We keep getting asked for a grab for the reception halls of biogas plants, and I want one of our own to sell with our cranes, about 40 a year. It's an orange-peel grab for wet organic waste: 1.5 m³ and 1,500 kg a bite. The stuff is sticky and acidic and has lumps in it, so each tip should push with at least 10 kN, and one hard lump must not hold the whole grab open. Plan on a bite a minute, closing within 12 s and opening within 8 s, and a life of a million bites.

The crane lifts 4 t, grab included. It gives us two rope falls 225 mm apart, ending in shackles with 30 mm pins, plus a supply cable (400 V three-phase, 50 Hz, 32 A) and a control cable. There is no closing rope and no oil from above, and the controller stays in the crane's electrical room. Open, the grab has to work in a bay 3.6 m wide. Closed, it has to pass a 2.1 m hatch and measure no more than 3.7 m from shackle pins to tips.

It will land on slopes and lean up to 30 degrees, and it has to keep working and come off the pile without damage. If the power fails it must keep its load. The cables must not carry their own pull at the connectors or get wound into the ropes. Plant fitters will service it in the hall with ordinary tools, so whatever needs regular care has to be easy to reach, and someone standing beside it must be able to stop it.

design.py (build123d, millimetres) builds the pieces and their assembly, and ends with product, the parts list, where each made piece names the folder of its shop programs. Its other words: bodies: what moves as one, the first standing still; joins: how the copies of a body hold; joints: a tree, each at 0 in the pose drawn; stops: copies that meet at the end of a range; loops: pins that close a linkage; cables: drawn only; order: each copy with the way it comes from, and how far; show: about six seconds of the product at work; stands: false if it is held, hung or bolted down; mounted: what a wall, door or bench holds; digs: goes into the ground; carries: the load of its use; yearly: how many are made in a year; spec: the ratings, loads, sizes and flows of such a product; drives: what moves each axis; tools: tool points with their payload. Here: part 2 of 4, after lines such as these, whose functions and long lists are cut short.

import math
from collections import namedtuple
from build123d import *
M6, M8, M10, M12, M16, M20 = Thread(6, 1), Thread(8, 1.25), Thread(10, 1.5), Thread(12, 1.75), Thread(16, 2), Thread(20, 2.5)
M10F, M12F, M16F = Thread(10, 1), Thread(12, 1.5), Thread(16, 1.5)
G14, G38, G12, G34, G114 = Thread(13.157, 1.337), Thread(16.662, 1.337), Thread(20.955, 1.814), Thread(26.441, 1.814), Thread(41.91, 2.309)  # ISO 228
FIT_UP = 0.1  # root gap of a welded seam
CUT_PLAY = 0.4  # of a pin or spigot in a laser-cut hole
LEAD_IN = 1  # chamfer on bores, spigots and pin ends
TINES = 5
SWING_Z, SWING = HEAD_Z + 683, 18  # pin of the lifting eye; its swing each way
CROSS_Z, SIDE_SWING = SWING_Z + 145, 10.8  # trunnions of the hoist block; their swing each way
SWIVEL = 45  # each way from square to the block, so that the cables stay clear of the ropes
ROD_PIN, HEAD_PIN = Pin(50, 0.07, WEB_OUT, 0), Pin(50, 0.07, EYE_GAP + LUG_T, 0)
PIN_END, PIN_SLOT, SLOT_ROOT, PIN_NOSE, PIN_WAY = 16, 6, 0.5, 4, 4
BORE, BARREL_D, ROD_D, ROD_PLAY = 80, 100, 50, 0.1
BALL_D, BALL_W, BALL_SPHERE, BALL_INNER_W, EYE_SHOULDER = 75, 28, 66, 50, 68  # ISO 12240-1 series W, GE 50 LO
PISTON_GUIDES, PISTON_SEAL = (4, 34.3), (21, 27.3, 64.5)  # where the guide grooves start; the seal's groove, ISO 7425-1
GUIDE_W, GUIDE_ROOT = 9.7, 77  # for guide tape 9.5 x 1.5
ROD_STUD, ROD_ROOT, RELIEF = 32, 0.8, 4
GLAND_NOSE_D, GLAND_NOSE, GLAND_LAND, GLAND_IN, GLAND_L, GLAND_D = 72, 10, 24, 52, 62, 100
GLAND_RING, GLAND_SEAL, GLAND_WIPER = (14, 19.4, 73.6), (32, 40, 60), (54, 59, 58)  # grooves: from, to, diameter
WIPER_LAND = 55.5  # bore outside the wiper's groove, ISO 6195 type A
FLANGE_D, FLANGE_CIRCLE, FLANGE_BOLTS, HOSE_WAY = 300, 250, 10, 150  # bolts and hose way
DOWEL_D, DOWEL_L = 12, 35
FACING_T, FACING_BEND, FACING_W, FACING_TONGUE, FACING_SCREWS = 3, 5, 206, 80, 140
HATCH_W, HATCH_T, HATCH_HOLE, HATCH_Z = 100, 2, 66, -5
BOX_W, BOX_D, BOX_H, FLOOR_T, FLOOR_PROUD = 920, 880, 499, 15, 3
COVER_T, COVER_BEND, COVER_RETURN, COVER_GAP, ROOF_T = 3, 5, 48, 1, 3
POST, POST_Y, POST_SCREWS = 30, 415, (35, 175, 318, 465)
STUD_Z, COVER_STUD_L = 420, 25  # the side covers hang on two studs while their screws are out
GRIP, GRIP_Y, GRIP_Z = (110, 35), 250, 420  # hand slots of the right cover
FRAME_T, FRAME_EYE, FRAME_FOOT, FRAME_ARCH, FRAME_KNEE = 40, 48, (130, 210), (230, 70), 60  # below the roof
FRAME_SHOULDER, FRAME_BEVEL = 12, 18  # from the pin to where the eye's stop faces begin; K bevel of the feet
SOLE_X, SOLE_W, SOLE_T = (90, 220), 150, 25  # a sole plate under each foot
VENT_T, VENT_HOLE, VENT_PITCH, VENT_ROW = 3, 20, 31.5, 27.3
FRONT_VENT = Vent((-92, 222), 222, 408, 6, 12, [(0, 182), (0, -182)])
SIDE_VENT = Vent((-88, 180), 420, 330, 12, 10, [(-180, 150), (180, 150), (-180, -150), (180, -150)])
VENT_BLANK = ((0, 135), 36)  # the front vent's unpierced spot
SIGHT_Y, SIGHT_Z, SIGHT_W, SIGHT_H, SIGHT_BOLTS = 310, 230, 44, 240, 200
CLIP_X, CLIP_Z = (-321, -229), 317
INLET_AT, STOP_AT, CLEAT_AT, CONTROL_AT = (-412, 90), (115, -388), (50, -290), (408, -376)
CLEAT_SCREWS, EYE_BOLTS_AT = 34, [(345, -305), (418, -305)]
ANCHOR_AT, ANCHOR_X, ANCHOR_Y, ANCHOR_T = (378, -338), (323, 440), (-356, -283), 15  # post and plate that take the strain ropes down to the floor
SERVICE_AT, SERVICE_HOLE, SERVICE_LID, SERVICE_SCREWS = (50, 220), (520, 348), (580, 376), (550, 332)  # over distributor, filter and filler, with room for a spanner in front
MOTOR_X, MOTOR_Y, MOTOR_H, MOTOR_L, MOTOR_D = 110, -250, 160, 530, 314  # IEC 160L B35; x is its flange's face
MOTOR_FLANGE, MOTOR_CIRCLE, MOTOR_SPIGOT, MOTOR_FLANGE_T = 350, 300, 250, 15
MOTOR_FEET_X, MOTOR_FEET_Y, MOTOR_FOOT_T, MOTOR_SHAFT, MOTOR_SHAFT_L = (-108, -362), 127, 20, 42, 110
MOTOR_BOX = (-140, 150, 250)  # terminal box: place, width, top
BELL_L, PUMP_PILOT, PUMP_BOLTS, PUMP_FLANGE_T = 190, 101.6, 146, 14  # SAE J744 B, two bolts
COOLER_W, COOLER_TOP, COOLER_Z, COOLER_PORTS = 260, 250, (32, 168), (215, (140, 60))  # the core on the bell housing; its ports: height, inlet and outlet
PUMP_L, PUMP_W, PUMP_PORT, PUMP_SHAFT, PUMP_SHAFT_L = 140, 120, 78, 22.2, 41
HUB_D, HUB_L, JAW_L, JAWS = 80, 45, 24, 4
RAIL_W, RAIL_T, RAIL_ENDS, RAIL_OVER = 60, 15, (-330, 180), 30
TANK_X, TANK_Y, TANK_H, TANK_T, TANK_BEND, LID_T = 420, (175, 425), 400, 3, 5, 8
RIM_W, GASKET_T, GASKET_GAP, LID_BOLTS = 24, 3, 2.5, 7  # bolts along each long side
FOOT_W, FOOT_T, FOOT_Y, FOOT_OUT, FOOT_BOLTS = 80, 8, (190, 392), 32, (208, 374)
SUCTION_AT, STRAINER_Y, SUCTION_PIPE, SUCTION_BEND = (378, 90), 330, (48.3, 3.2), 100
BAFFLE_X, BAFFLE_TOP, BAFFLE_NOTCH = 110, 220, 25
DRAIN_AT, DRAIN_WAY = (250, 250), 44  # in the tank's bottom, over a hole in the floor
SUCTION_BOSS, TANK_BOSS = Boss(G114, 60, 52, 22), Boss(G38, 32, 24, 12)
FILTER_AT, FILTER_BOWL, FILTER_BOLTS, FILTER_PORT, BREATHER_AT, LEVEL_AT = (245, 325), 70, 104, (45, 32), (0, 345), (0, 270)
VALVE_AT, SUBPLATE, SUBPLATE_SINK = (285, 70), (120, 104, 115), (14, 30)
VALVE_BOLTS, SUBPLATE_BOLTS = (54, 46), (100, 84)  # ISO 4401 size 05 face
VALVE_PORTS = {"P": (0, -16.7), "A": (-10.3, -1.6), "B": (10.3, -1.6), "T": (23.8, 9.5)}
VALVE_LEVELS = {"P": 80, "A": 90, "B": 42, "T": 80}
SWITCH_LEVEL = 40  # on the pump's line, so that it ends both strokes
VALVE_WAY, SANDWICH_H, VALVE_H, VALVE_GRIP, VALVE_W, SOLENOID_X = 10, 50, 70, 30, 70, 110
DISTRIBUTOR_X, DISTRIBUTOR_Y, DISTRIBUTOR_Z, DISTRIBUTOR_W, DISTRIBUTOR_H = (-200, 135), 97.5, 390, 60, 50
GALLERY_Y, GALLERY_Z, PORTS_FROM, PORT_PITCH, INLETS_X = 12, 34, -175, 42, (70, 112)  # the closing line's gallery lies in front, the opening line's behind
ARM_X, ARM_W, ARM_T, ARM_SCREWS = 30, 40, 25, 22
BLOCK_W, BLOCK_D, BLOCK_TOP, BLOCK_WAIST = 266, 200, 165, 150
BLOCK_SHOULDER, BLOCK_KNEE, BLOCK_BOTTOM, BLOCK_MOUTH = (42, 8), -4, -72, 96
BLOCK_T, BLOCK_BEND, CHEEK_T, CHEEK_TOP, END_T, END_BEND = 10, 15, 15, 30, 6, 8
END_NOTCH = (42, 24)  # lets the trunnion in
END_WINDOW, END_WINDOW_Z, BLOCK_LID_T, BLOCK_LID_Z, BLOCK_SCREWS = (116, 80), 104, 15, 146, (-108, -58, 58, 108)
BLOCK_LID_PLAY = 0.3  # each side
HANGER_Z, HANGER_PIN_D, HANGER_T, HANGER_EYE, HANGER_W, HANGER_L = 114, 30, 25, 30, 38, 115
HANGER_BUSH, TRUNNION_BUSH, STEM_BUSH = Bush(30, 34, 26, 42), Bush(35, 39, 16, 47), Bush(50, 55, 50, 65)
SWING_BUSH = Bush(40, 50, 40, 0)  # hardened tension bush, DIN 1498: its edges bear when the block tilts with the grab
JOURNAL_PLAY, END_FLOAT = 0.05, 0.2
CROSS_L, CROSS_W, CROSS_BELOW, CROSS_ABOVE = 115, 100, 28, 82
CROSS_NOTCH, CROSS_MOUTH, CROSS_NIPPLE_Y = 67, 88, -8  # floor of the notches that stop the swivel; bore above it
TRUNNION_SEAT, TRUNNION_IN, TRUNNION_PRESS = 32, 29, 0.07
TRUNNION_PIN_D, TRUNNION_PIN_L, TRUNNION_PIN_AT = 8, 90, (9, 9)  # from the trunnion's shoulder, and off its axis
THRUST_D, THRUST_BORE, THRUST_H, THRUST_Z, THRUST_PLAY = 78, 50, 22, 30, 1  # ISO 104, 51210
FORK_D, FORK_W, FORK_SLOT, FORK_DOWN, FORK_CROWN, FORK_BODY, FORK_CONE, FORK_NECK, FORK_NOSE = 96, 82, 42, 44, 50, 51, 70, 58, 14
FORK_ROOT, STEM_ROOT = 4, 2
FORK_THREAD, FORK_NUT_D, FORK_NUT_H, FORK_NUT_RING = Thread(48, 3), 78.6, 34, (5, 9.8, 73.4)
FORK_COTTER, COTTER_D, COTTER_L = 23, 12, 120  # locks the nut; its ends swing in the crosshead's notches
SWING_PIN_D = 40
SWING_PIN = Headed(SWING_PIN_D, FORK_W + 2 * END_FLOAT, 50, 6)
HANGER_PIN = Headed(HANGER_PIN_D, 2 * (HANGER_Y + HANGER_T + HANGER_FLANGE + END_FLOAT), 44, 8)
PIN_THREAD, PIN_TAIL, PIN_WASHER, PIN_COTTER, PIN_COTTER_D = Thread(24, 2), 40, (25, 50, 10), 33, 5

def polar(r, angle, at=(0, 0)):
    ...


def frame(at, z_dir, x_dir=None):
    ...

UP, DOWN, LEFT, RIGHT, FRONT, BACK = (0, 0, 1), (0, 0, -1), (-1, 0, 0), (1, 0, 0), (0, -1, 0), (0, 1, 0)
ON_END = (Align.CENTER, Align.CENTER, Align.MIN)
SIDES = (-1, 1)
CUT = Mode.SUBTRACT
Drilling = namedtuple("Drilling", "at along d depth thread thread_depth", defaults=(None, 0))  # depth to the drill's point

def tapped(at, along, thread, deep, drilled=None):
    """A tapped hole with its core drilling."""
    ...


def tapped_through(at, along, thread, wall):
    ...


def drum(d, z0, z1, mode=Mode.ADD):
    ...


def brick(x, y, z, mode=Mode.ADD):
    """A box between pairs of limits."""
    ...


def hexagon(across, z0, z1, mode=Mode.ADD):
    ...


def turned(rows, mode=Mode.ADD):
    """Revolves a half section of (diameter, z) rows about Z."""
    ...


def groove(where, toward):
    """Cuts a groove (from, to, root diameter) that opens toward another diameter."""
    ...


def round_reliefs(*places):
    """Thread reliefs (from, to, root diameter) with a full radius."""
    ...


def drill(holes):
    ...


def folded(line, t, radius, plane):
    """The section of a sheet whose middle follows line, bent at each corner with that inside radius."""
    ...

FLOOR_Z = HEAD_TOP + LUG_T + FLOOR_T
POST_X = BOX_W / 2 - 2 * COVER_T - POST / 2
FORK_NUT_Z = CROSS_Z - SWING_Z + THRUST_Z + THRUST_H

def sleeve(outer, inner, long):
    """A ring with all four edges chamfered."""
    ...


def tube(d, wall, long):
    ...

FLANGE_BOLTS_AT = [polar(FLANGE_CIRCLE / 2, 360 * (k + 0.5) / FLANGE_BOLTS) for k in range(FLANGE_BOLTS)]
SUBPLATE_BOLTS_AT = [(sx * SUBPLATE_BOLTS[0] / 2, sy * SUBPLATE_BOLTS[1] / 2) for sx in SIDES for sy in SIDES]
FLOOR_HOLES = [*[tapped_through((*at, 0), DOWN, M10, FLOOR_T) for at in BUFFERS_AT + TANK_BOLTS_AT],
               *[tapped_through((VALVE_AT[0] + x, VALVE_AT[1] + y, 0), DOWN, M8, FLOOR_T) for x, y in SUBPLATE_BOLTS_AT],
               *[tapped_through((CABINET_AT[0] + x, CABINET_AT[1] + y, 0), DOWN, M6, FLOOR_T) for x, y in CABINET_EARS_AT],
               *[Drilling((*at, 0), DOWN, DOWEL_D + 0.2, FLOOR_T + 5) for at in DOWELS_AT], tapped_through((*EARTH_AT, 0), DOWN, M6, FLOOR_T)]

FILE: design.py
def floor_blank():
    with BuildSketch(mode=Mode.PRIVATE) as blank:
        RectangleRounded(BOX_W + 2 * FLOOR_PROUD, BOX_D + 2 * FLOOR_PROUD, COVER_BEND + COVER_T + FLOOR_PROUD)
        Circle(HOSE_WAY / 2, mode=CUT)
        with Locations(DRAIN_AT):
            Circle(DRAIN_WAY / 2, mode=CUT)
        with Locations(*FLANGE_BOLTS_AT):
            Circle(22 / 2, mode=CUT)
    return blank.sketch


def make_box_floor():
    with BuildPart() as floor:
        extrude(floor_blank(), amount=-FLOOR_T)
        drill(FLOOR_HOLES)
    return floor.part


FRAME_PIN = SWING_Z - FLOOR_Z
SOLE_BOLTS_AT = [at for at in FLANGE_BOLTS_AT if abs(at[0]) > SOLE_X[0]]
FLOOR_BOLTS_AT = [at for at in FLANGE_BOLTS_AT if at not in SOLE_BOLTS_AT]


def make_sole_plate():
    """Leads a foot's load straight into two of the flange's screws, past the floor."""
    with BuildPart() as plate:
        with BuildSketch():
            with Locations((sum(SOLE_X) / 2, 0)):
                RectangleRounded(SOLE_X[1] - SOLE_X[0], SOLE_W, 10)
            with Locations(*[at for at in SOLE_BOLTS_AT if at[0] > 0]):
                Circle(22 / 2, mode=CUT)
        extrude(amount=SOLE_T)
    return plate.part


STOP_FACE = [polar(along, -SWING, polar(FORK_CROWN, 90 - SWING, (0, FRAME_PIN)))  # lies flat on the fork's crown at the end of the swing
             for along in (FRAME_SHOULDER, (FRAME_EYE - FORK_CROWN * math.sin(math.radians(SWING))) / math.cos(math.radians(SWING)))]
FRAME_GABLE = [*STOP_FACE[::-1], *[(-x, z) for x, z in STOP_FACE]]


def lifting_frame_blank():
    """An arch that carries the load round the hoses, from the sole plates to the eye."""
    inner, outer = FRAME_FOOT
    with BuildSketch(mode=Mode.PRIVATE) as blank:
        with BuildLine():
            eye = Polyline(FRAME_GABLE)
            arch = CenterArc((0, FRAME_ARCH[0]), FRAME_ARCH[1], 22, 136)
            for side, end in ((1, 0), (-1, 1)):
                Polyline(eye @ end, (side * FRAME_EYE, BOX_H - FRAME_T), (side * outer, FRAME_KNEE), (side * outer, SOLE_T),
                         (side * inner, SOLE_T), (side * inner, FRAME_KNEE), arch @ end)
        make_face()
    return blank.sketch


def make_lifting_frame():
    with BuildPart() as plate:
        extrude(lifting_frame_blank(), amount=FRAME_T, dir=UP)
        chamfer(plate.edges().filter_by(Axis.X).group_by(Axis.Y)[0], FRAME_BEVEL)
        chamfer(plate.edges().filter_by(Plane.XY).filter_by_position(Axis.Y, STOP_FACE[1][1], 2 * FRAME_PIN), FORK_ROOT)  # clears the root of the fork's slot
        with Locations((0, FRAME_PIN)):
            drum(SWING_BUSH.outside, 0, FRAME_T, CUT)
    return plate.part


ARM_Y = (FRAME_T / 2, DISTRIBUTOR_Y + DISTRIBUTOR_W / 4)
ARM_SCREWS_X = [ARM_X + side * ARM_SCREWS / 2 for side in SIDES]
ARM_HOLES = [Drilling((x - ARM_X, DISTRIBUTOR_Y, ARM_T), DOWN, 9, ARM_T + 4) for x in ARM_SCREWS_X]


def make_distributor_arm():
    with BuildPart() as arm:
        brick((-ARM_W / 2, ARM_W / 2), ARM_Y, (0, ARM_T))
        drill(ARM_HOLES)
    return arm.part


ANCHOR_HOLES = [tapped_through((*at, ANCHOR_T), DOWN, M12, ANCHOR_T) for at in EYE_BOLTS_AT]


def make_anchor_post():
    with BuildPart() as post:
        Box(POST, POST, BOX_H - ANCHOR_T, align=ON_END)
    return post.part


def anchor_plate_blank():
    with BuildSketch(mode=Mode.PRIVATE) as blank:
        with Locations((sum(ANCHOR_X) / 2, sum(ANCHOR_Y) / 2)):
            RectangleRounded(ANCHOR_X[1] - ANCHOR_X[0], ANCHOR_Y[1] - ANCHOR_Y[0], 10)
    return blank.sketch


def make_anchor_plate():
    with BuildPart() as plate:
        extrude(anchor_plate_blank(), amount=ANCHOR_T)
        drill(ANCHOR_HOLES)
    return plate.part


POST_HOLES = [*[tapped_through((POST / 2, 0, z), LEFT, M8, POST) for z in POST_SCREWS], tapped((0, 0, BOX_H), DOWN, M8, 16),
              Drilling((POST / 2, 0, STUD_Z), LEFT, 9, POST + 4)]


def make_corner_post():
    with BuildPart() as post:
        Box(POST, POST, BOX_H, align=ON_END)
        drill(POST_HOLES)
    return post.part


def vent_window(vent):
    return (vent.columns - 1) * VENT_PITCH + VENT_HOLE + 6, (vent.rows - 1) * VENT_ROW + VENT_HOLE + 6


def vent_seat(vent):
    """Cuts the window and the screw holes of a vent in the sketch at hand."""
    with Locations(vent.at):
        RectangleRounded(*vent_window(vent), 6, mode=CUT)
        with Locations(*vent.screws):
            Circle(6.6 / 2, mode=CUT)


def end_cover(vented):
    """Front or back: a sheet with both ends folded round the corner posts. The side covers lie over the folds, and come off alone."""
    x, y = POST_X + (POST + COVER_T) / 2, (COVER_T - BOX_D) / 2
    with BuildPart() as cover:
        extrude(folded([(-x, COVER_RETURN - BOX_D / 2), (-x, y), (x, y), (x, COVER_RETURN - BOX_D / 2)], COVER_T, COVER_BEND, Plane.XY.offset(COVER_GAP)),
                amount=BOX_H - COVER_GAP, dir=UP)
        with BuildSketch(Plane.YZ):
            with Locations(*[(-POST_Y, z) for z in POST_SCREWS]):
                Circle(9 / 2)
            with Locations((-POST_Y, STUD_Z)):
                Circle(10 / 2)
        extrude(amount=BOX_W, both=True, mode=CUT)
        if vented:
            with BuildSketch(Plane.XZ):
                with Locations(FRONT_VENT.at):
                    RectangleRounded(*vent_window(FRONT_VENT), 6)
                    with Locations(*FRONT_VENT.screws):
                        Circle(6.6 / 2)
                with Locations(*[(at, CLIP_Z) for at in CLIP_X]):
                    Circle(6.6 / 2)
            extrude(amount=BOX_D, mode=CUT)
    return cover.part


def make_front_cover():
    return end_cover(True)


def make_back_cover():
    return end_cover(False)


def side_cover(gauge):
    """The left one is lifted by its vent and the gauge's slot, the right one by two hand slots."""
    with BuildPart() as cover:
        with BuildSketch():
            with Locations((0, COVER_GAP)):
                Rectangle(2 * POST_Y + POST, BOX_H - COVER_GAP, align=(Align.CENTER, Align.MIN))
            with Locations(*[(side * POST_Y, z) for side in SIDES for z in POST_SCREWS]):
                Circle(9 / 2, mode=CUT)
            vent_seat(SIDE_VENT)
            if gauge:
                with Locations((SIGHT_Y, SIGHT_Z)):
                    SlotOverall(SIGHT_H, SIGHT_W, rotation=90, mode=CUT)
            else:
                with Locations(*[(side * GRIP_Y, GRIP_Z) for side in SIDES]):
                    SlotOverall(*GRIP, mode=CUT)
        extrude(amount=COVER_T)
    return cover.part


def make_left_cover():
    return side_cover(True)


def make_right_cover():  # its vent lets out the cooler's air
    return side_cover(False)


def vent_holes(vent):
    """Rows of staggered holes, from the bottom up."""
    rows = [(vent.columns - row % 2, (row - (vent.rows - 1) / 2) * VENT_ROW) for row in range(vent.rows)]
    holes = [((k - (count - 1) / 2) * VENT_PITCH, y) for count, y in rows for k in range(count)]
    return [at for at in holes if vent is not FRONT_VENT or math.dist(at, VENT_BLANK[0]) > VENT_BLANK[1]]


def vent_plate(vent):
    with BuildPart() as plate:
        with BuildSketch():
            Rectangle(vent.w, vent.h)
            chamfer(vertices(), 16)
            with Locations(*vent_holes(vent)):
                Circle(VENT_HOLE / 2, mode=CUT)
            with Locations(*vent.screws):
                Circle(6.6 / 2, mode=CUT)
        extrude(amount=VENT_T)
    return plate.part


def make_front_vent():
    return vent_plate(FRONT_VENT)


def make_side_vent():
    return vent_plate(SIDE_VENT)


POSTS_AT = [(sx * POST_X, sy * POST_Y) for sx in SIDES for sy in SIDES]
CLEAT_SCREWS_AT = [(CLEAT_AT[0], CLEAT_AT[1] + side * CLEAT_SCREWS / 2) for side in SIDES]

SERVICE_SCREWS_AT = [(sx * SERVICE_SCREWS[0] / 2, sy * SERVICE_SCREWS[1] / 2) for sx in SIDES for sy in SIDES]


def make_service_lid():
    with BuildPart() as lid:
        with BuildSketch():
            RectangleRounded(*SERVICE_LID, 15)
            with Locations(*SERVICE_SCREWS_AT):
                Circle(9 / 2, mode=CUT)
        extrude(amount=ROOF_T)
    return lid.part


def make_roof():
    with BuildPart() as roof:
        with BuildSketch():
            RectangleRounded(BOX_W, BOX_D, COVER_BEND + COVER_T)
            RectangleRounded(2 * FRAME_EYE + 4, FRAME_T + 4, 2, mode=CUT)
            with Locations(SERVICE_AT):
                RectangleRounded(*SERVICE_HOLE, 15, mode=CUT)
                with Locations(*SERVICE_SCREWS_AT):
                    Circle(10.6 / 2, mode=CUT)  # takes the weld nut's pilot
            for places, d in ((POSTS_AT, 9), (CLEAT_SCREWS_AT, 6.6), (EYE_BOLTS_AT, 13), ([INLET_AT], 40.5), ([STOP_AT], 22.5), ([CONTROL_AT], 20.5)):
                with Locations(*places):
                    Circle(d / 2, mode=CUT)
        extrude(amount=ROOF_T)
    return roof.part


# ======== Power unit
RAIL_X = (RAIL_ENDS[0] - RAIL_OVER, RAIL_ENDS[1] + RAIL_OVER)
RAIL_HOLES = [*[Drilling((x, 0, RAIL_T), DOWN, 11, RAIL_T + 5) for x in RAIL_ENDS], *[tapped_through((MOTOR_X + x, 0, RAIL_T), DOWN, M12, RAIL_T) for x in MOTOR_FEET_X]]


def make_motor_rail():
    with BuildPart() as rail:
        brick(RAIL_X, (-RAIL_W / 2, RAIL_W / 2), (0, RAIL_T))
        drill(RAIL_HOLES)
    return rail.part


SIGHT_BOSSES_AT = [(SIGHT_Y, SIGHT_Z + side * SIGHT_BOLTS / 2) for side in SIDES]


def make_tank_trough():
    """Bottom and both ends of the tank, which holds 62 litres at the gauge's upper mark."""
    x, z = TANK_X - TANK_T / 2, FOOT_T + TANK_T / 2
    with BuildPart() as trough:
        extrude(folded([(-x, FOOT_T + TANK_H), (-x, z), (x, z), (x, FOOT_T + TANK_H)], TANK_T, TANK_BEND, Plane.XZ.offset(-TANK_Y[0] - TANK_T)),
                amount=TANK_Y[1] - TANK_Y[0] - 2 * TANK_T, dir=BACK)
        with BuildSketch(Plane.YZ):
            with Locations(*SIGHT_BOSSES_AT):
                Circle((TANK_BOSS.spigot + CUT_PLAY) / 2)
        extrude(amount=TANK_X, dir=LEFT, mode=CUT)
        with Locations(DRAIN_AT):
            drum(TANK_BOSS.spigot + CUT_PLAY, FOOT_T, FOOT_T + TANK_T, CUT)
    return trough.part


def tank_wall(pierced):
    with BuildPart() as wall:
        with BuildSketch():
            with Locations((0, FOOT_T)):
                Rectangle(2 * TANK_X, TANK_H, align=(Align.CENTER, Align.MIN))
            fillet(vertices().group_by(Axis.Y)[0], TANK_BEND + TANK_T)
            if pierced:
                with Locations(SUCTION_AT):
                    Circle((SUCTION_BOSS.spigot + CUT_PLAY) / 2, mode=CUT)
        extrude(amount=TANK_T)
    return wall.part


def make_tank_front():
    return tank_wall(True)


def make_tank_back():
    return tank_wall(False)


FILTER_BOLTS_AT = [(FILTER_AT[0] + side * FILTER_BOLTS / 2, FILTER_AT[1]) for side in SIDES]
LID_HOLES = [tapped_through((*at, LID_T), DOWN, thread, LID_T) for at, thread in (*[(at, M8) for at in FILTER_BOLTS_AT], (BREATHER_AT, G34), (LEVEL_AT, G12))]


TANK_L, TANK_W, TANK_MIDDLE = 2 * TANK_X, TANK_Y[1] - TANK_Y[0], sum(TANK_Y) / 2
LID_BOLTS_AT = [*[((TANK_L - RIM_W) * (k / (LID_BOLTS - 1) - 0.5), TANK_MIDDLE + side * (TANK_W - RIM_W) / 2) for side in SIDES for k in range(LID_BOLTS)],
                *[(side * (TANK_L - RIM_W) / 2, TANK_MIDDLE) for side in SIDES]]
RIM_HOLES = [tapped_through((*at, LID_T), DOWN, M8, LID_T) for at in LID_BOLTS_AT]


def rim_blank():
    with BuildSketch(mode=Mode.PRIVATE) as blank:
        with Locations((0, TANK_MIDDLE)):
            Rectangle(TANK_L, TANK_W)
            RectangleRounded(TANK_L - 2 * RIM_W, TANK_W - 2 * RIM_W, 15, mode=CUT)
    return blank.sketch


def make_tank_rim():
    with BuildPart() as rim:
        extrude(rim_blank(), amount=LID_T)
        drill(RIM_HOLES)
    return rim.part


def make_tank_gasket():
    with BuildPart() as gasket:
        with BuildSketch():
            add(rim_blank())
            with Locations(*LID_BOLTS_AT):
                Circle(9 / 2, mode=CUT)
        extrude(amount=GASKET_T)
    return gasket.part


def tank_lid_blank():
    with BuildSketch(mode=Mode.PRIVATE) as blank:
        with Locations((0, TANK_MIDDLE)):
            Rectangle(TANK_L, TANK_W)
        with Locations(FILTER_AT):
            Circle(FILTER_BOWL / 2 + 0.5, mode=CUT)
        with Locations(*LID_BOLTS_AT):
            Circle(9 / 2, mode=CUT)
    return blank.sketch


def make_tank_lid():
    with BuildPart() as lid:
        extrude(tank_lid_blank(), amount=LID_T)
        drill(LID_HOLES)
    return lid.part


def make_tank_baffle():
    """Parts the return from the strainer, which it carries; its lower corners let the tank drain."""
    with BuildPart() as baffle:
        with BuildSketch():
            with Locations((TANK_MIDDLE, FOOT_T + TANK_T)):
                Rectangle(TANK_W - 2 * TANK_T, BAFFLE_TOP - FOOT_T - TANK_T, align=(Align.CENTER, Align.MIN))
            chamfer(vertices().group_by(Axis.Y)[0], BAFFLE_NOTCH)
            with Locations((STRAINER_Y, SUCTION_AT[1])):
                Circle((SUCTION_BOSS.spigot + CUT_PLAY) / 2, mode=CUT)
        extrude(amount=TANK_T)
    return baffle.part


SUCTION_LEGS = (STRAINER_Y - TANK_Y[0] - TANK_T, SUCTION_AT[0] - BAFFLE_X - TANK_T)


def make_suction_pipe():
    """From the boss in the tank's front to that in the baffle."""
    d, wall = SUCTION_PIPE
    with BuildPart() as pipe:
        with BuildLine() as path:
            FilletPolyline((0, 0), (0, SUCTION_LEGS[0]), (-SUCTION_LEGS[1], SUCTION_LEGS[0]), radius=SUCTION_BEND)
        with BuildSketch(Plane.XZ):
            Circle(d / 2)
            Circle(d / 2 - wall, mode=CUT)
        sweep(path=path.line)
    return pipe.part


def make_tank_foot():
    with BuildPart() as foot:
        with BuildSketch():
            with Locations((0, sum(FOOT_Y) / 2)):
                RectangleRounded(FOOT_W, FOOT_Y[1] - FOOT_Y[0], 5)
            with Locations(*[((FOOT_W - FOOT_OUT) / 2, y) for y in FOOT_BOLTS]):
                Circle(11 / 2, mode=CUT)
        extrude(amount=FOOT_T)
    return foot.part


def weld_boss(size):
    with BuildPart() as boss:
        drum(size.d, 0, size.long)
        chamfer(boss.edges().sort_by(Axis.Z)[-1], LEAD_IN)
        drum(size.spigot, -TANK_T, 0)
        drum(size.thread.d, -TANK_T, size.long, CUT)
    return boss.part


def make_suction_boss():
    return weld_boss(SUCTION_BOSS)


def make_tank_boss():
    return weld_boss(TANK_BOSS)


SUBPLATE_PORTS = {"P": ((VALVE_PORTS["P"][0], -SUBPLATE[1] / 2, VALVE_LEVELS["P"]), BACK, G34), "T": ((VALVE_PORTS["T"][0], SUBPLATE[1] / 2, VALVE_LEVELS["T"]), FRONT, G34),
                  "A": ((-SUBPLATE[0] / 2, VALVE_PORTS["A"][1], VALVE_LEVELS["A"]), RIGHT, G12), "B": ((-SUBPLATE[0] / 2, VALVE_PORTS["B"][1], VALVE_LEVELS["B"]), RIGHT, G12)}
SWITCH_PORT = (SUBPLATE[0] / 2, VALVE_PORTS["P"][1], SWITCH_LEVEL)
VALVE_BOLTS_AT = [(sx * VALVE_BOLTS[0] / 2, sy * VALVE_BOLTS[1] / 2) for sx in SIDES for sy in SIDES]
SUBPLATE_HOLES = [
    *[Drilling((*VALVE_PORTS[port], SUBPLATE[2]), DOWN, VALVE_WAY, SUBPLATE[2] - level + 4) for port, level in {**VALVE_LEVELS, "P": SWITCH_LEVEL}.items()],
    *[tapped((*at, SUBPLATE[2]), DOWN, M6, 14) for at in VALVE_BOLTS_AT],
    *[Drilling((*at, SUBPLATE[2]), DOWN, 9, SUBPLATE[2] + 4) for at in SUBPLATE_BOLTS_AT],
    *[tapped(at, way, thread, 16, 27) for at, way, thread in SUBPLATE_PORTS.values()],
    *[Drilling(at, way, 12, math.dist(at[:2], VALVE_PORTS[port]) + 4) for port, (at, way, _) in SUBPLATE_PORTS.items()],
    tapped(SWITCH_PORT, LEFT, G14, 13), Drilling(SWITCH_PORT, LEFT, 6, math.dist(SWITCH_PORT[:2], VALVE_PORTS["P"]))]


def make_subplate():
    with BuildPart() as block:
        Box(*SUBPLATE, align=ON_END)
        drill(SUBPLATE_HOLES)
        with Locations(*SUBPLATE_BOLTS_AT):
            drum(SUBPLATE_SINK[0], SUBPLATE[2] - SUBPLATE_SINK[1], SUBPLATE[2], CUT)
    return block.part


GALLERY_ENDS = [((x, side * GALLERY_Y, GALLERY_Z), inward) for x, inward in zip(DISTRIBUTOR_X, (RIGHT, LEFT)) for side in SIDES]
DISTRIBUTOR_PORTS = [(PORTS_FROM + PORT_PITCH * k, side * DISTRIBUTOR_W / 2, GALLERY_Z) for side in SIDES for k in range(TINES)]
DISTRIBUTOR_INLETS = [(x, side * GALLERY_Y, 0) for x, side in zip(INLETS_X, SIDES)]
GALLERY_HOLES = [tapped(at, inward, M16F, 13, (DISTRIBUTOR_X[1] - DISTRIBUTOR_X[0]) / 2 + 6) for at, inward in GALLERY_ENDS]
DISTRIBUTOR_HOLES = [*[tapped(at, (0, -math.copysign(1, at[1]), 0), G38, 14, 22) for at in DISTRIBUTOR_PORTS], *[tapped(at, UP, G12, 15, 24) for at in DISTRIBUTOR_INLETS],
                     *[Drilling(at, UP, 12, GALLERY_Z + 3) for at in DISTRIBUTOR_INLETS], *[tapped((x, 0, 0), UP, M8, 17, 22) for x in ARM_SCREWS_X]]


def make_distributor():
    """Stands under the service lid, with a row of ports on each side, so that a spanner reaches every hose from above and each comes off alone."""
    with BuildPart() as block:
        brick(DISTRIBUTOR_X, (-DISTRIBUTOR_W / 2, DISTRIBUTOR_W / 2), (0, DISTRIBUTOR_H))
        drill(GALLERY_HOLES + DISTRIBUTOR_HOLES)
    return block.part


# ======== Hoist block
FACE_LINE = [((BLOCK_T - BLOCK_D) / 2, BLOCK_TOP), ((BLOCK_T - BLOCK_D) / 2, BLOCK_KNEE), (-BLOCK_MOUTH / 2, BLOCK_BOTTOM)]
BLOCK_INSIDE = BLOCK_D - 2 * BLOCK_T


def make_block_face():
    half = [(BLOCK_WAIST / 2, 2 * BLOCK_BOTTOM), (BLOCK_WAIST / 2, BLOCK_SHOULDER[1]), (BLOCK_W / 2, BLOCK_SHOULDER[0]), (BLOCK_W / 2, BLOCK_TOP + 1)]
    with BuildPart() as face:
        extrude(folded(FACE_LINE, BLOCK_T, BLOCK_BEND, Plane.YZ), amount=BLOCK_W, both=True)
        with BuildSketch(Plane.XZ):
            Polygon(*half, *[(-x, z) for x, z in half[::-1]], align=None)
            with Locations((0, HANGER_Z)):
                Circle((HANGER_PIN_D + CUT_PLAY) / 2, mode=CUT)
            with Locations(*[(x, BLOCK_LID_Z) for x in BLOCK_SCREWS]):
                Circle(9 / 2, mode=CUT)
        extrude(amount=BLOCK_D, mode=Mode.INTERSECT)
    return face.part


def wall_of(bush):
    return (bush.outside - bush.bore) / 2


def bush_mouth(bush):
    """Chamfers the seat of a flanged bush, at z = 0."""
    Cone(bush.outside / 2, bush.outside / 2 + wall_of(bush), wall_of(bush), align=(Align.CENTER, Align.CENTER, Align.MAX), mode=CUT)


def cheek_blank(hole):
    slope = math.atan2(FACE_LINE[2][0] - FACE_LINE[1][0], BLOCK_KNEE - BLOCK_BOTTOM)
    knee, bottom = BLOCK_KNEE + BLOCK_T / 2 * math.tan(slope / 2) + FIT_UP, BLOCK_BOTTOM + BLOCK_T / 2 * math.sin(slope)
    half = [(BLOCK_INSIDE / 2 - (knee - bottom) * math.tan(slope), bottom), (BLOCK_INSIDE / 2, knee), (BLOCK_INSIDE / 2, CHEEK_TOP)]
    with BuildSketch(mode=Mode.PRIVATE) as blank:
        Polygon(*half, *[(-y, z) for y, z in half[::-1]], align=None)
        fillet(blank.vertices().group_by(Axis.Y)[1], BLOCK_BEND)
        Circle(hole / 2, mode=CUT)
    return blank.sketch


def make_block_cheek():
    with BuildPart() as cheek:
        extrude(cheek_blank(TRUNNION_BUSH.outside), amount=CHEEK_T)
        with Locations(Pos(0, 0, CHEEK_T)):
            bush_mouth(TRUNNION_BUSH)
    return cheek.part


def make_block_end():
    slope = math.atan2(BLOCK_SHOULDER[0] - BLOCK_SHOULDER[1], (BLOCK_W - BLOCK_WAIST) / 2)
    x, toe = (BLOCK_W - END_T) / 2, BLOCK_WAIST / 2 + END_T / 2 * math.sin(slope) + FIT_UP
    rise = lambda at: BLOCK_SHOULDER[1] + (at - BLOCK_WAIST / 2) * math.tan(slope) + END_T / 2 / math.cos(slope)
    with BuildPart() as end:
        extrude(folded([(x, BLOCK_TOP), (x, rise(x)), (toe, rise(toe))], END_T, END_BEND, Plane.XZ), amount=BLOCK_INSIDE / 2, both=True)
        with BuildSketch(Plane.YZ):
            with Locations((0, END_WINDOW_Z)):
                RectangleRounded(*END_WINDOW, 6)
        extrude(amount=BLOCK_W, mode=CUT)
        with BuildSketch(Plane(origin=(toe, 0, rise(toe)), x_dir=BACK, z_dir=(-math.sin(slope), 0, math.cos(slope)))):
            RectangleRounded(END_NOTCH[0], 2 * END_NOTCH[1], 12)
        extrude(amount=END_T, both=True, mode=CUT)
    return end.part


BLOCK_LID = (BLOCK_W - 2 * END_T - 4, BLOCK_INSIDE - 2 * BLOCK_LID_PLAY)
BLOCK_LID_HOLES = [tapped((x, side * BLOCK_LID[1] / 2, BLOCK_LID_T / 2), (0, -side, 0), M8, 14) for side in SIDES for x in BLOCK_SCREWS]


def block_lid_blank():
    with BuildSketch(mode=Mode.PRIVATE) as blank:
        Rectangle(*BLOCK_LID)
        chamfer(blank.vertices(), 8)
    return blank.sketch


def make_block_lid():
    with BuildPart() as lid:
        extrude(block_lid_blank(), amount=BLOCK_LID_T)
        drill(BLOCK_LID_HOLES)
    return lid.part


TRUNNION_D, TRUNNION_OUT = TRUNNION_BUSH.bore - JOURNAL_PLAY, (BLOCK_WAIST - CROSS_L) / 2
THRUST_SEAT = THRUST_D + THRUST_PLAY
NOTCH_APEX = COTTER_D / 2 / math.sin(math.radians(SWIVEL))
TRUNNION_PINS_AT = [(side * (CROSS_L / 2 - TRUNNION_PIN_AT[0]), side * TRUNNION_PIN_AT[1]) for side in SIDES]
CROSS_NIPPLE = (CROSS_L / 2, CROSS_NIPPLE_Y, THRUST_Z + THRUST_H / 2)
CROSSHEAD_HOLES = [*[Drilling((*at, -CROSS_BELOW), UP, TRUNNION_PIN_D, CROSS_BELOW + CROSS_NOTCH + 4) for at in TRUNNION_PINS_AT], tapped(CROSS_NIPPLE, LEFT, M10F, 8, 26)]


def make_crosshead():
    """The thrust bearing lies buried in it, under the hook nut's seal; grease goes in at the balls and leaves along the stem."""
    with BuildPart() as block:
        brick((-CROSS_L / 2, CROSS_L / 2), (-CROSS_W / 2, CROSS_W / 2), (-CROSS_BELOW, CROSS_ABOVE))
        turned([(0, -CROSS_BELOW), (STEM_BUSH.outside, -CROSS_BELOW), (STEM_BUSH.outside, THRUST_Z), (THRUST_SEAT, THRUST_Z), (THRUST_SEAT, CROSS_NOTCH - LEAD_IN),
                (THRUST_SEAT + 2 * LEAD_IN, CROSS_NOTCH), (CROSS_MOUTH, CROSS_NOTCH), (CROSS_MOUTH, CROSS_ABOVE), (0, CROSS_ABOVE)], CUT)
        with Locations(frame((0, 0, -CROSS_BELOW), DOWN)):
            bush_mouth(STEM_BUSH)
        with BuildSketch(Plane.XY.offset(CROSS_NOTCH)):
            with PolarLocations(0, 2):
                Polygon((-NOTCH_APEX, 0), *[polar(CROSS_L, side * SWIVEL, (-NOTCH_APEX, 0)) for side in SIDES], align=None)
        extrude(amount=CROSS_ABOVE, mode=CUT)
        Cylinder(TRUNNION_SEAT / 2, CROSS_L, rotation=(0, 90, 0), mode=CUT)
        drill(CROSSHEAD_HOLES)
    return block.part


TRUNNION_ROWS = [(TRUNNION_SEAT - 2, -TRUNNION_IN), (TRUNNION_SEAT + TRUNNION_PRESS, 3 - TRUNNION_IN), (TRUNNION_SEAT + TRUNNION_PRESS, 0),
                 (TRUNNION_D, 0), (TRUNNION_D, TRUNNION_OUT - 1), (TRUNNION_D - 2, TRUNNION_OUT)]
TRUNNION_HOLES = [tapped((0, 0, TRUNNION_OUT), DOWN, M12, 12),  # for the puller
                  Drilling((TRUNNION_PIN_AT[1], TRUNNION_SEAT / 2, -TRUNNION_PIN_AT[0]), FRONT, TRUNNION_PIN_D, TRUNNION_SEAT + 4)]


def make_trunnion():
    """Pressed into the crosshead, and locked there by a spring pin."""
    with BuildPart() as pin:
        turned([(0, -TRUNNION_IN), *TRUNNION_ROWS, (0, TRUNNION_OUT)])
        drill(TRUNNION_HOLES)
    return pin.part


# Hoisted off a slope of 30 degrees with 24 kN on one rope, the fork's cone lies flat on the edge of a block face and presses along the plate with 55 kN.
# The stem then bears 160 MPa at its shoulder, and the link 150 MPa where it leans on the block.
FORK_TOP, FORK_STUD = FORK_NUT_Z + FORK_NUT_H + 2, FORK_NUT_Z - 1
FORK_SHOULDER = CROSS_Z - SWING_Z - CROSS_BELOW - wall_of(STEM_BUSH) - END_FLOAT
FORK_ROWS = [(FORK_THREAD.d - 4, FORK_TOP), (FORK_THREAD.d, FORK_TOP - 2), (FORK_THREAD.d, FORK_STUD), (THRUST_BORE, FORK_STUD - 2), (THRUST_BORE, FORK_SHOULDER),
             (FORK_NECK, FORK_SHOULDER), (FORK_NECK, FORK_CONE), (FORK_D, FORK_BODY), (FORK_D, FORK_NOSE - FORK_DOWN), (FORK_D - 2 * FORK_NOSE, -FORK_DOWN)]
FORK_RELIEF = (FORK_STUD, FORK_STUD + 6, FORK_THREAD.d - 5)
FORK_HOLES = [Drilling((FORK_THREAD.d / 2, 0, FORK_NUT_Z + FORK_COTTER), LEFT, COTTER_D, FORK_THREAD.d + 5)]

def make_swivel_fork():
    with BuildPart() as fork:
        turned([(0, FORK_TOP), *FORK_ROWS, (0, -FORK_DOWN)])
        fillet(fork.edges().filter_by(GeomType.CIRCLE).filter_by_position(Axis.Z, FORK_SHOULDER - 1, FORK_SHOULDER + 1).sort_by(SortBy.RADIUS)[0], STEM_ROOT)
        round_reliefs(FORK_RELIEF)
        brick((-FORK_D, FORK_D), (-FORK_W / 2, FORK_W / 2), (-FORK_DOWN, FORK_TOP), Mode.INTERSECT)
        with BuildSketch(Plane.YZ):
            with Locations((0, FORK_CROWN)):
                RectangleRounded(FORK_SLOT, 2 * FORK_D, FORK_ROOT, align=(Align.CENTER, Align.MAX))
        extrude(amount=FORK_D, both=True, mode=CUT)
        Cylinder(SWING_PIN_D / 2, FORK_D, rotation=(90, 0, 0), mode=CUT)
        drill(FORK_HOLES)
    return fork.part


HOOK_NUT_HOLES = [Drilling((FORK_NUT_D / 2, 0, FORK_COTTER), LEFT, COTTER_D, FORK_NUT_D + 5)]


def make_hook_nut():
    """Set to the end float, then drilled through with the stem."""
    with BuildPart() as nut:
        add(sleeve(FORK_NUT_D, FORK_THREAD.d, FORK_NUT_H))
        groove(FORK_NUT_RING, THRUST_SEAT)
        drill(HOOK_NUT_HOLES)
    return nut.part


def headed_rows(pin):
    d, end = pin.d - JOURNAL_PLAY, pin.grip + PIN_TAIL
    return [(PIN_THREAD.d - 3, end), (PIN_THREAD.d, end - 1.5), (PIN_THREAD.d, pin.grip), (d - LEAD_IN, pin.grip), (d, pin.grip - LEAD_IN), (d, 0),
            (pin.head, 0), (pin.head, 1 - pin.head_t), (pin.head - 2, -pin.head_t)]


def headed_reliefs(pin):
    """For the thread, and for the grinding wheel under the head."""
    return (pin.grip, pin.grip + RELIEF, PIN_THREAD.d - 3.2), (0, 2, pin.d - 2.4)


def cotter_hole(pin):
    return Drilling((PIN_THREAD.d / 2, 0, pin.grip + PIN_COTTER), LEFT, PIN_COTTER_D, PIN_THREAD.d + 3)


SWING_PIN_HOLES = [tapped((0, 0, -SWING_PIN.head_t), UP, M10F, 8, SWING_PIN.head_t + FORK_W / 2 + 5), Drilling((SWING_PIN_D / 2, 0, FORK_W / 2), LEFT, PIN_WAY, SWING_PIN_D / 2)]


def headed_pin(pin, holes=()):
    rows = headed_rows(pin)
    with BuildPart() as part:
        turned([(0, rows[0][1]), *rows, (0, rows[-1][1])])
        round_reliefs(*headed_reliefs(pin))
        drill([cotter_hole(pin), *holes])
    return part.part


def make_swing_pin():
    return headed_pin(SWING_PIN, SWING_PIN_HOLES)


def make_hanger_pin():
    return headed_pin(HANGER_PIN)


def link_blank(hole):
    with BuildSketch(mode=Mode.PRIVATE) as blank:
        Rectangle(HANGER_W, HANGER_L, align=(Align.CENTER, Align.MIN))
        with Locations((0, 0), (0, HANGER_L)):
            Circle(HANGER_EYE)
        fillet(blank.vertices().filter_by(lambda v: abs(abs(v.X) - HANGER_W / 2) < 0.01), HANGER_EYE)
        Circle(hole / 2, mode=CUT)
        with Locations((0, HANGER_L)):
            Circle((HANGER_PIN_D + CUT_PLAY) / 2, mode=CUT)
    return blank.sketch


def make_hanger_link():
    with BuildPart() as link:
        extrude(link_blank(HANGER_BUSH.outside), amount=HANGER_T)
        with Locations(Pos(0, 0, HANGER_T)):
            bush_mouth(HANGER_BUSH)
    return link.part


# ======== Bought parts
HEXAGON_HEADS = {6: (10, 4), 8: (13, 5.3), 10: (16, 6.4), 12: (18, 7.5), 16: (24, 10)}  # ISO 4017: across flats, height
SOCKET_HEADS = {6: (10, 5), 8: (13, 6), 12: (18, 10), 20: (30, 17)}  # ISO 4762: diameter, key
BUTTON_HEADS = {6: (10.5, 3.3, 4), 8: (14, 4.4, 5)}  # ISO 7380: diameter, height, key
LOCK_NUTS = {6: (10, 5.2, 7)}  # ISO 7040: across flats, height of the hexagon and in all
WASHERS = {10: (10.5, 20, 2), 12: (13, 24, 2.5), 16: (17, 30, 3)}  # ISO 7089: bore, outside, thickness


def shank(d, long):
    turned([(0, 0), (d, 0), (d, 0.6 - long), (d - 1.2, -long), (0, -long)])


def hexagon_bolt(d, long):
    across, high = HEXAGON_HEADS[d]
    with BuildPart() as bolt:
        hexagon(across, 0, high)
        turned([(0, 0), (1.2 * across, 0), (1.2 * across, 0.8 * high), (0.95 * across, high), (0, high)], Mode.INTERSECT)
        shank(d, long)
    return bolt.part


def cap_screw(d, long):
    head, key = SOCKET_HEADS[d]
    with BuildPart() as screw:
        turned([(0, 0), (head, 0), (head, 0.9 * d), (head - 0.2 * d, d), (0, d)])
        hexagon(key, 0.45 * d, d, CUT)
        shank(d, long)
    return screw.part


def button_screw(d, long):
    head, high, key = BUTTON_HEADS[d]
    with BuildPart() as screw:
        with BuildSketch(Plane.XZ):
            with BuildLine():
                Polyline((0.62 * key, high), (0, high), (0, 0), (head / 2, 0), (head / 2, 0.15 * high))
                RadiusArc((head / 2, 0.15 * high), (0.62 * key, high), -0.55 * head)
            make_face()
        revolve(axis=Axis.Z)
        hexagon(key, 0.4 * high, high, CUT)
        shank(d, long)
    return screw.part


def make_dowel():  # ISO 2338
    with BuildPart() as pin:
        drum(DOWEL_D, 0, DOWEL_L)
        chamfer(pin.edges().filter_by(GeomType.CIRCLE), DOWEL_D / 10)
    return pin.part


def nut(d, across, high):
    with BuildPart() as part:
        hexagon(across, 0, high)
        drum(d, 0, high, CUT)
    return part.part


def lock_nut(d):
    across, flats, high = LOCK_NUTS[d]
    with BuildPart() as part:
        hexagon(across, 0, flats)
        turned([(0, flats), (0.94 * across, flats), (0.8 * across, high), (0, high)])
        drum(d, 0, high, CUT)
    return part.part


def make_weld_nut():  # DIN 929
    with BuildPart() as part:
        hexagon(14, 0, 6.5)
        drum(10.5, -0.9, 0)
        drum(M8.d, -0.9, 6.5, CUT)
    return part.part


def make_cover_stud():  # ISO 13918 PT
    with BuildPart() as pin:
        turned([(0, 0), (9, 0), (9, 1), (M8.d, 1), (M8.d, COVER_STUD_L - 0.8), (M8.d - 1.6, COVER_STUD_L), (0, COVER_STUD_L)])
    return pin.part


def flat_ring(bore, outside, t):
    return tube(outside, (outside - bore) / 2, t)


def washer(d):
    return flat_ring(*WASHERS[d])


def wrapped_bush(size):
    """Goes down into its seat from z = 0; a flange lies above."""
    wall = wall_of(size) if size.flange else 0
    mouth = [(size.flange, 0), (size.flange, wall), (size.bore + 2 * wall, wall), (size.bore + JOURNAL_PLAY, 0)] if size.flange else [(size.bore + JOURNAL_PLAY, 0)]
    return ring_section([(size.bore + JOURNAL_PLAY, wall - size.long), (size.outside - 0.8, wall - size.long), (size.outside, wall - size.long + LEAD_IN), (size.outside, 0), *mouth])


PISTON_SCREW_L = 16


def make_piston_screw():  # ISO 4026
    with BuildPart() as screw:
        shank(M8.d, PISTON_SCREW_L)
        hexagon(4, -5, 0, CUT)
    return screw.part


EARTH_PALM, EARTH_TUBE, EARTH_REACH = 1.7, 5.5, 18


def make_earth_lug():
    """Its wire leaves along +x."""
    with BuildPart() as lug:
        drum(10, 0, EARTH_PALM)
        brick((0, EARTH_REACH - 6), (-4, 4), (0, EARTH_PALM))
        with Locations(frame((EARTH_REACH, 0, EARTH_TUBE / 2 + 0.1), LEFT)):
            drum(EARTH_TUBE, 0, 8)
            drum(3.8, 0, 5, CUT)
        drum(6.4, 0, EARTH_PALM, CUT)
    return lug.part


def o_ring(bore, cord):
    with BuildPart() as ring:
        Torus((bore + cord) / 2, cord / 2)
    return ring.part


def ring_section(rows):
    with BuildPart() as ring:
        turned(rows)
    return ring.part


def make_grease_nipple():  # DIN 71412 A
    with BuildPart() as nipple:
        shank(M10F.d, 5.5)
        hexagon(11, 0, 3)
        turned([(0, 3), (6, 3), (4.9, 4.4), (4.9, 5.8), (6.5, 6.8), (6.5, 7.9), (3.2, 10.5), (0, 10.5)])
    return nipple.part


def make_bearing_outer_ring():
    with BuildPart() as ring:
        drum(BALL_D, -BALL_W / 2, BALL_W / 2)
        chamfer(ring.edges().filter_by(GeomType.CIRCLE), 0.6)
        Sphere(BALL_SPHERE / 2, mode=CUT)
    return ring.part


def make_bearing_inner_ring():
    with BuildPart() as ring:
        Sphere(BALL_SPHERE / 2 - 0.04)
        drum(57, -BALL_INNER_W / 2, BALL_INNER_W / 2)
        drum(BALL_D, -BALL_INNER_W / 2, BALL_INNER_W / 2, Mode.INTERSECT)
        drum(ROD_PIN.d, -BALL_INNER_W, BALL_INNER_W, CUT)
    return ring.part


def circlip(seat, wide, t):
    """A ring on its groove's floor, with its gap and plier holes; wide is negative for a bore."""
    middle = seat / 2 + wide / 2
    with BuildPart() as clip:
        with BuildSketch():
            Circle(middle + abs(wide) / 2)
            Circle(middle - abs(wide) / 2, mode=CUT)
            Rectangle(seat / 8, seat, align=(Align.CENTER, Align.MAX), mode=CUT)
            with Locations(*[polar(middle, side * 16 - 90) for side in SIDES]):
                Circle(abs(wide) / 5, mode=CUT)
        extrude(amount=t)
    return clip.part


def make_guide_ring():
    return tube(BORE, (BORE - GUIDE_ROOT) / 2, GUIDE_W - 0.2)


def make_piston_seal():
    z0, z1, root = PISTON_SEAL
    return ring_section([(root, z0 + 1.5), (root + 6, z0 + 0.4), (BORE - 2, z0 + 0.4), (BORE + 2.4, z0 + 2.5), (BORE + 2.4, z1 - 2.5),
                         (BORE - 2, z1 - 0.4), (root + 6, z1 - 0.4), (root, z1 - 1.5)])


def make_rod_seal():
    z0, z1, root = GLAND_SEAL
    return ring_section([(ROD_D + 0.6, z1), (root - 0.6, z1), (root + 0.6, z0 + 1.5), (root - 1.2, z0 + 0.1),
                         (root - 3, z0 + 0.1), ((root + ROD_D) / 2, z0 + 4), (ROD_D + 3, z0 + 0.1), (ROD_D + 1.2, z0 + 0.1),
                         (ROD_D - 0.7, z0 + 1.5)])


def make_wiper():
    z0, z1, root = GLAND_WIPER
    return ring_section([(ROD_D + 2, z0 + 0.2), (root, z0 + 0.2), (root, z1), (WIPER_LAND - 0.5, z1), (ROD_D + 0.6, GLAND_L), (ROD_D - 1.3, GLAND_L), (ROD_D + 2, z1 - 1)])


Fitting = namedtuple("Fitting", "thread stud across hose long rise radius")  # crimped hose ends: stud and its length, hexagon, hose outside, length, elbow's height; the hose's bends
DN8, DN12, DN16, DN32 = Fitting(G38, 12, 22, 15, 44, 24, 65), Fitting(G12, 11, 27, 20, 52, 24, 100), Fitting(G34, 11, 32, 24, 56, 26, 120), Fitting(G114, 16, 50, 40, 72, 45, 230)
HALF_BEND = 45


def ferrule(size, start):
    hexagon(size.across, start, start + 14)
    drum(size.hose + 5, start + 14, size.long)
    drum(size.hose / 2, start, size.long, CUT)


def hose_end(size):
    with BuildPart() as end:
        shank(size.thread.d, size.stud)
        ferrule(size, 0)
        drum(size.hose / 2, -size.stud, 0, CUT)
    return end.part


def half_bend_tail(size):
    return Pos(0, 0, size.rise) * Rot(0, HALF_BEND, 0)


def hose_half_bend(size):
    """The hose leaves at 45 degrees, toward +x."""
    with BuildPart() as end:
        with BuildLine() as path:
            FilletPolyline((0, 0, 0), (0, 0, size.rise), (half_bend_tail(size) * Pos(0, 0, size.long)).position, radius=1.3 * size.hose)
        with BuildSketch():
            Circle(0.4 * size.hose)
            Circle(size.hose / 4, mode=CUT)
        sweep(path=path.line)
        with Locations(half_bend_tail(size)):
            add(Pos(0, 0, 14) * flat_ring(0.7 * size.hose, size.hose + 5, size.long - 14))
        hexagon(size.across, 0, 12)
        shank(size.thread.d, size.stud)
        drum(size.hose / 2, -size.stud, 12, CUT)
    return end.part


def hose_elbow(size):
    """The hose leaves along +x."""
    half = size.across / 2 - 2
    with BuildPart() as elbow:
        shank(size.thread.d, size.stud)
        hexagon(size.across, 0, 8)
        drum(size.thread.d - 1, 8, size.rise)
        brick((-half, half), (-half, half), (size.rise - half, size.rise + half))
        add(frame((0, 0, size.rise), RIGHT, BACK) * hose_socket(size))
        drum(size.hose / 2 - 1, -size.stud, size.rise, CUT)
        with Locations(frame((0, 0, size.rise), RIGHT, BACK)):
            drum(size.hose / 2, -size.hose / 4, size.long, CUT)
    return elbow.part


def hose_socket(size):
    with BuildPart() as socket:
        drum(size.thread.d - 2, 0, size.across / 2 + 3)
        ferrule(size, size.across / 2 + 3)
        drum(size.hose / 2, 0, size.long, CUT)
    return socket.part


def make_suction_strainer():
    with BuildPart() as strainer:
        shank(G114.d, DN32.stud)
        hexagon(50, 0, 12)
        drum(64, 12, 160)
        drum(32, -DN32.stud, 156, CUT)
    return strainer.part


TAPER_PLUG_L = 10


def taper_plug(thread, key):  # DIN 906
    with BuildPart() as plug:
        shank(thread.d, TAPER_PLUG_L)
        hexagon(key, -5, 0, CUT)
    return plug.part


PLUG_L = 12


def collar_plug(thread, collar, key):  # DIN 908
    with BuildPart() as plug:
        shank(thread.d, PLUG_L)
        drum(collar, 0, 3)
        hexagon(key, -2, 3, CUT)
    return plug.part


def make_hatch_plug():
    wall = FACING_T + HATCH_T
    return ring_section([(0, 2), (HATCH_HOLE + 4, 2), (HATCH_HOLE + 8, 0), (HATCH_HOLE, 0), (HATCH_HOLE, -wall), (HATCH_HOLE + 2, -wall),
                         (HATCH_HOLE - 2, -wall - 3), (HATCH_HOLE - 5, -wall - 3), (HATCH_HOLE - 5, -1), (0, -1)])


def buffer(d, high, thread, deep):
    """Rubber between two steel plates: a stud below, a tapped hole above."""
    with BuildPart() as mount:
        drum(d, 0, high)
        shank(thread.d, FLOOR_T)
        drum(thread.d, high - deep, high, CUT)
    return mount.part


def on_circle(d, count, start=0):
    return [polar(d / 2, start + 360 * k / count) for k in range(count)]


# The pump set lies along its own z, with +y up and the motor's flange at z = 0.
MOTOR_BOLTS_AT = on_circle(MOTOR_CIRCLE, 4, 45)
MOTOR_GLAND = (0, MOTOR_BOX[2] - 42, MOTOR_BOX[0] - MOTOR_BOX[1] / 2)
COWL_L = 120


def make_motor_housing():
    back, core = COWL_L - MOTOR_L, MOTOR_D - 54
    with BuildPart() as motor:
        with BuildSketch(Plane.XY.offset(back)):
            Circle(core / 2)
            with PolarLocations(core / 2 + 10, 24, 7.5):
                Rectangle(30, 5)
        extrude(amount=-back - 70)
        turned([(0, -70), (core, -70), (core - 30, -MOTOR_FLANGE_T), (MOTOR_FLANGE, -MOTOR_FLANGE_T), (MOTOR_FLANGE, 0),
                (MOTOR_SPIGOT, 0), (MOTOR_SPIGOT, 5), (MOTOR_SPIGOT - 20, 5), (MOTOR_SPIGOT - 20, 0), (0, 0)])
        place, wide, top = MOTOR_BOX
        brick((-wide / 2, wide / 2), (100, top), (place - wide / 2, place + wide / 2))
        with Locations(frame(MOTOR_GLAND, DOWN)):
            drum(32, 0, 26)
        feet = (MOTOR_FEET_X[0] + 25, MOTOR_FEET_X[1] - 25)
        for side in SIDES:
            brick((side * 60, side * (MOTOR_FEET_Y + 30)), (-MOTOR_H, MOTOR_FOOT_T - MOTOR_H), feet)
            brick((side * 60, side * 100), (-MOTOR_H, -70), feet)
            for z in MOTOR_FEET_X:
                with Locations(frame((side * MOTOR_FEET_Y, -MOTOR_H, z), BACK)):
                    drum(14.5, 0, MOTOR_FOOT_T, CUT)
        with Locations(*MOTOR_BOLTS_AT):
            drum(18.5, -MOTOR_FLANGE_T, 0, CUT)
        drum(MOTOR_SHAFT + 3.1, back, 0, CUT)
        drum(160.6, back + 50, -110, CUT)  # the rotor's room
    return motor.part


def make_motor_cowl():
    with BuildPart() as cowl:
        drum(MOTOR_D, -MOTOR_L, COWL_L - MOTOR_L)
        fillet(cowl.edges().sort_by(Axis.Z)[0], 25)
        drum(MOTOR_D - 54, 3 - MOTOR_L, COWL_L - MOTOR_L, CUT)
        with GridLocations(0, 26, 1, 7):
            brick((-80, 80), (-5, 5), (-MOTOR_L, 3 - MOTOR_L), CUT)
    return cowl.part


def make_motor_rotor():
    back = COWL_L - MOTOR_L
    with BuildPart() as rotor:
        drum(MOTOR_SHAFT + 3, back - 80, 0)
        drum(160, back + 50.2, -110.2)
        with PolarLocations(65, 6):
            brick((-48, 48), (-2, 2), (back - 75, back - 15))  # fan
        drum(MOTOR_SHAFT, 0, MOTOR_SHAFT_L)
        brick((-6, 6), (0, MOTOR_SHAFT / 2 + 3), (15, MOTOR_SHAFT_L - 5))  # DIN 6885 key 12 x 8
    return rotor.part


COOLER_PORTS_AT = [(COOLER_W / 2, COOLER_PORTS[0], z) for z in COOLER_PORTS[1]]


def make_bell_housing():
    """Its fan draws air through the slots below, and drives it up through the oil cooler's core."""
    with BuildPart() as bell:
        turned([(0, 0), (MOTOR_FLANGE, 0), (MOTOR_FLANGE, 26), (MOTOR_SPIGOT + 10, 26), (190, BELL_L), (0, BELL_L)])
        brick((-COOLER_W / 2, COOLER_W / 2), (60, COOLER_TOP), COOLER_Z)
        turned([(0, 0), (MOTOR_SPIGOT, 0), (MOTOR_SPIGOT, 6), (MOTOR_SPIGOT - 8, 26), (175, BELL_L - 26), (PUMP_PILOT, BELL_L - 26), (PUMP_PILOT, BELL_L), (0, BELL_L)], CUT)
        with GridLocations(16, 0, 11, 1):
            brick((-4, 4), (0, COOLER_TOP), (COOLER_Z[0] + 10, COOLER_Z[1] - 10), CUT)
        with GridLocations(16, 0, 9, 1):
            brick((-4, 4), (-MOTOR_H, 0), COOLER_Z, CUT)
        with Locations(*[frame(at, LEFT) for at in COOLER_PORTS_AT]):
            drum(G34.d, 0, 18, CUT)
        with Locations(*MOTOR_BOLTS_AT):
            drum(M16.d, 0, 26, CUT)
        with Locations(*on_circle(PUMP_BOLTS, 2)):
            drum(M12.d, BELL_L - 26, BELL_L, CUT)
    return bell.part


FAN_D, FAN_W, FAN_PRESS = 190, 35, 0.06


def make_cooler_fan():
    with BuildPart() as fan:
        drum(HUB_D + 12, -FAN_W, 0)
        with PolarLocations(0, 12):
            brick((HUB_D / 2, FAN_D / 2), (-1.5, 1.5), (-FAN_W, 0))
        drum(HUB_D - FAN_PRESS, -FAN_W, 0, CUT)
    return fan.part


def jaw_hub(bore, key, turn):
    with BuildPart() as hub:
        drum(HUB_D, -HUB_L, 0)
        with BuildSketch():
            with PolarLocations(HUB_D / 2 - 11, JAWS, turn):
                Rectangle(18, 12)
        extrude(amount=JAW_L - 3)
        drum(bore, -HUB_L, 0, CUT)
        brick((-key / 2, key / 2), (0, bore / 2 + 3.3), (-HUB_L, 0), CUT)
    return hub.part


def make_motor_hub():
    return jaw_hub(MOTOR_SHAFT, 12, 0)


def make_pump_hub():
    return jaw_hub(PUMP_SHAFT, 6.35, 180 / JAWS)


def make_coupling_spider():
    with BuildPart() as spider:
        with BuildSketch():
            Circle(HUB_D / 2 - 1)
            Circle(12, mode=CUT)
            with PolarLocations(HUB_D / 2 - 5, 2 * JAWS):
                Rectangle(30, 12, mode=CUT)
        extrude(amount=JAW_L)
    return spider.part


PUMP_PORTS = [((0, -PUMP_W / 2, PUMP_PORT), FRONT, G114), ((0, PUMP_W / 2, PUMP_PORT), BACK, G34)]  # suction below, pressure above


def make_pump_body():
    with BuildPart() as pump:
        with BuildSketch():
            SlotOverall(PUMP_BOLTS + 30, 56)
            Circle(60)
        extrude(amount=PUMP_FLANGE_T)
        with BuildSketch(Plane.XY.offset(PUMP_FLANGE_T)):
            RectangleRounded(PUMP_W, PUMP_W, 24)
        extrude(amount=PUMP_L - PUMP_FLANGE_T)
        drum(PUMP_PILOT - 0.05, -9, 0)
        with Locations(*on_circle(PUMP_BOLTS, 2)):
            drum(14.3, 0, PUMP_FLANGE_T, CUT)
        for at, way, thread in PUMP_PORTS:
            with Locations(frame(at, way)):
                drum(thread.d, -21, 0, CUT)
        drum(PUMP_SHAFT + 0.1, -9, PUMP_L - 20, CUT)
        drum(50.2, PUMP_PORT - 22.1, PUMP_PORT + 22.1, CUT)  # the driving gear's room
    return pump.part


def make_pump_shaft():
    with BuildPart() as shaft:
        drum(PUMP_SHAFT, -PUMP_SHAFT_L - 9, PUMP_L - 21)
        drum(50, PUMP_PORT - 22, PUMP_PORT + 22)
        brick((-6.35 / 2, 6.35 / 2), (0, PUMP_SHAFT / 2 + 3), (-PUMP_SHAFT_L - 7, -18))  # key
    return shaft.part


def valve_section(long, high, through):
    """A body on the ISO 4401 size 05 face."""
    brick((-long / 2, long / 2), (-VALVE_W / 2, VALVE_W / 2), (0, high))
    with Locations(*VALVE_BOLTS_AT):
        drum(6.6, 0, high, CUT)
    with Locations(*VALVE_PORTS.values()):
        drum(VALVE_WAY, 0, high if through else high / 2, CUT)


def cartridge(side):
    with Locations(frame((side * SUBPLATE[0] / 2, 0, SANDWICH_H / 2), (side, 0, 0))):
        drum(28, 0, 22)
        drum(12, 22, 44)  # setting screw


def make_relief_valve():
    with BuildPart() as valve:
        valve_section(SUBPLATE[0], SANDWICH_H, True)
        cartridge(1)
    return valve.part


def make_holding_valve():
    with BuildPart() as valve:
        valve_section(SUBPLATE[0], SANDWICH_H, True)
        for side in SIDES:
            cartridge(side)
    return valve.part


SOLENOID_PLUG = VALVE_H + 36


def make_directional_valve():
    with BuildPart() as valve:
        valve_section(104, VALVE_H, False)
        with Locations(*VALVE_BOLTS_AT):
            drum(11, VALVE_GRIP, VALVE_H, CUT)
        for side in SIDES:
            with Locations(frame((side * 52, 0, VALVE_H / 2 + 2), (side, 0, 0))):
                drum(62, 0, 82)
                drum(36, 82, 96)
            brick((side * SOLENOID_X - 14, side * SOLENOID_X + 14), (-14, 14), (VALVE_H / 2, SOLENOID_PLUG))  # EN 175301-803 plug
    return valve.part


SWITCH_PLUG = (62, 24)


def make_pressure_switch():
    """Its plug points along +x."""
    with BuildPart() as switch:
        shank(G14.d, 11)
        hexagon(24, 0, 10)
        drum(26, 10, SWITCH_PLUG[0] - 12)
        brick((-14, SWITCH_PLUG[1]), (-14, 14), (SWITCH_PLUG[0] - 12, SWITCH_PLUG[0] + 12))
    return switch.part


FILTER_H, FILTER_DOWN = 60, 295
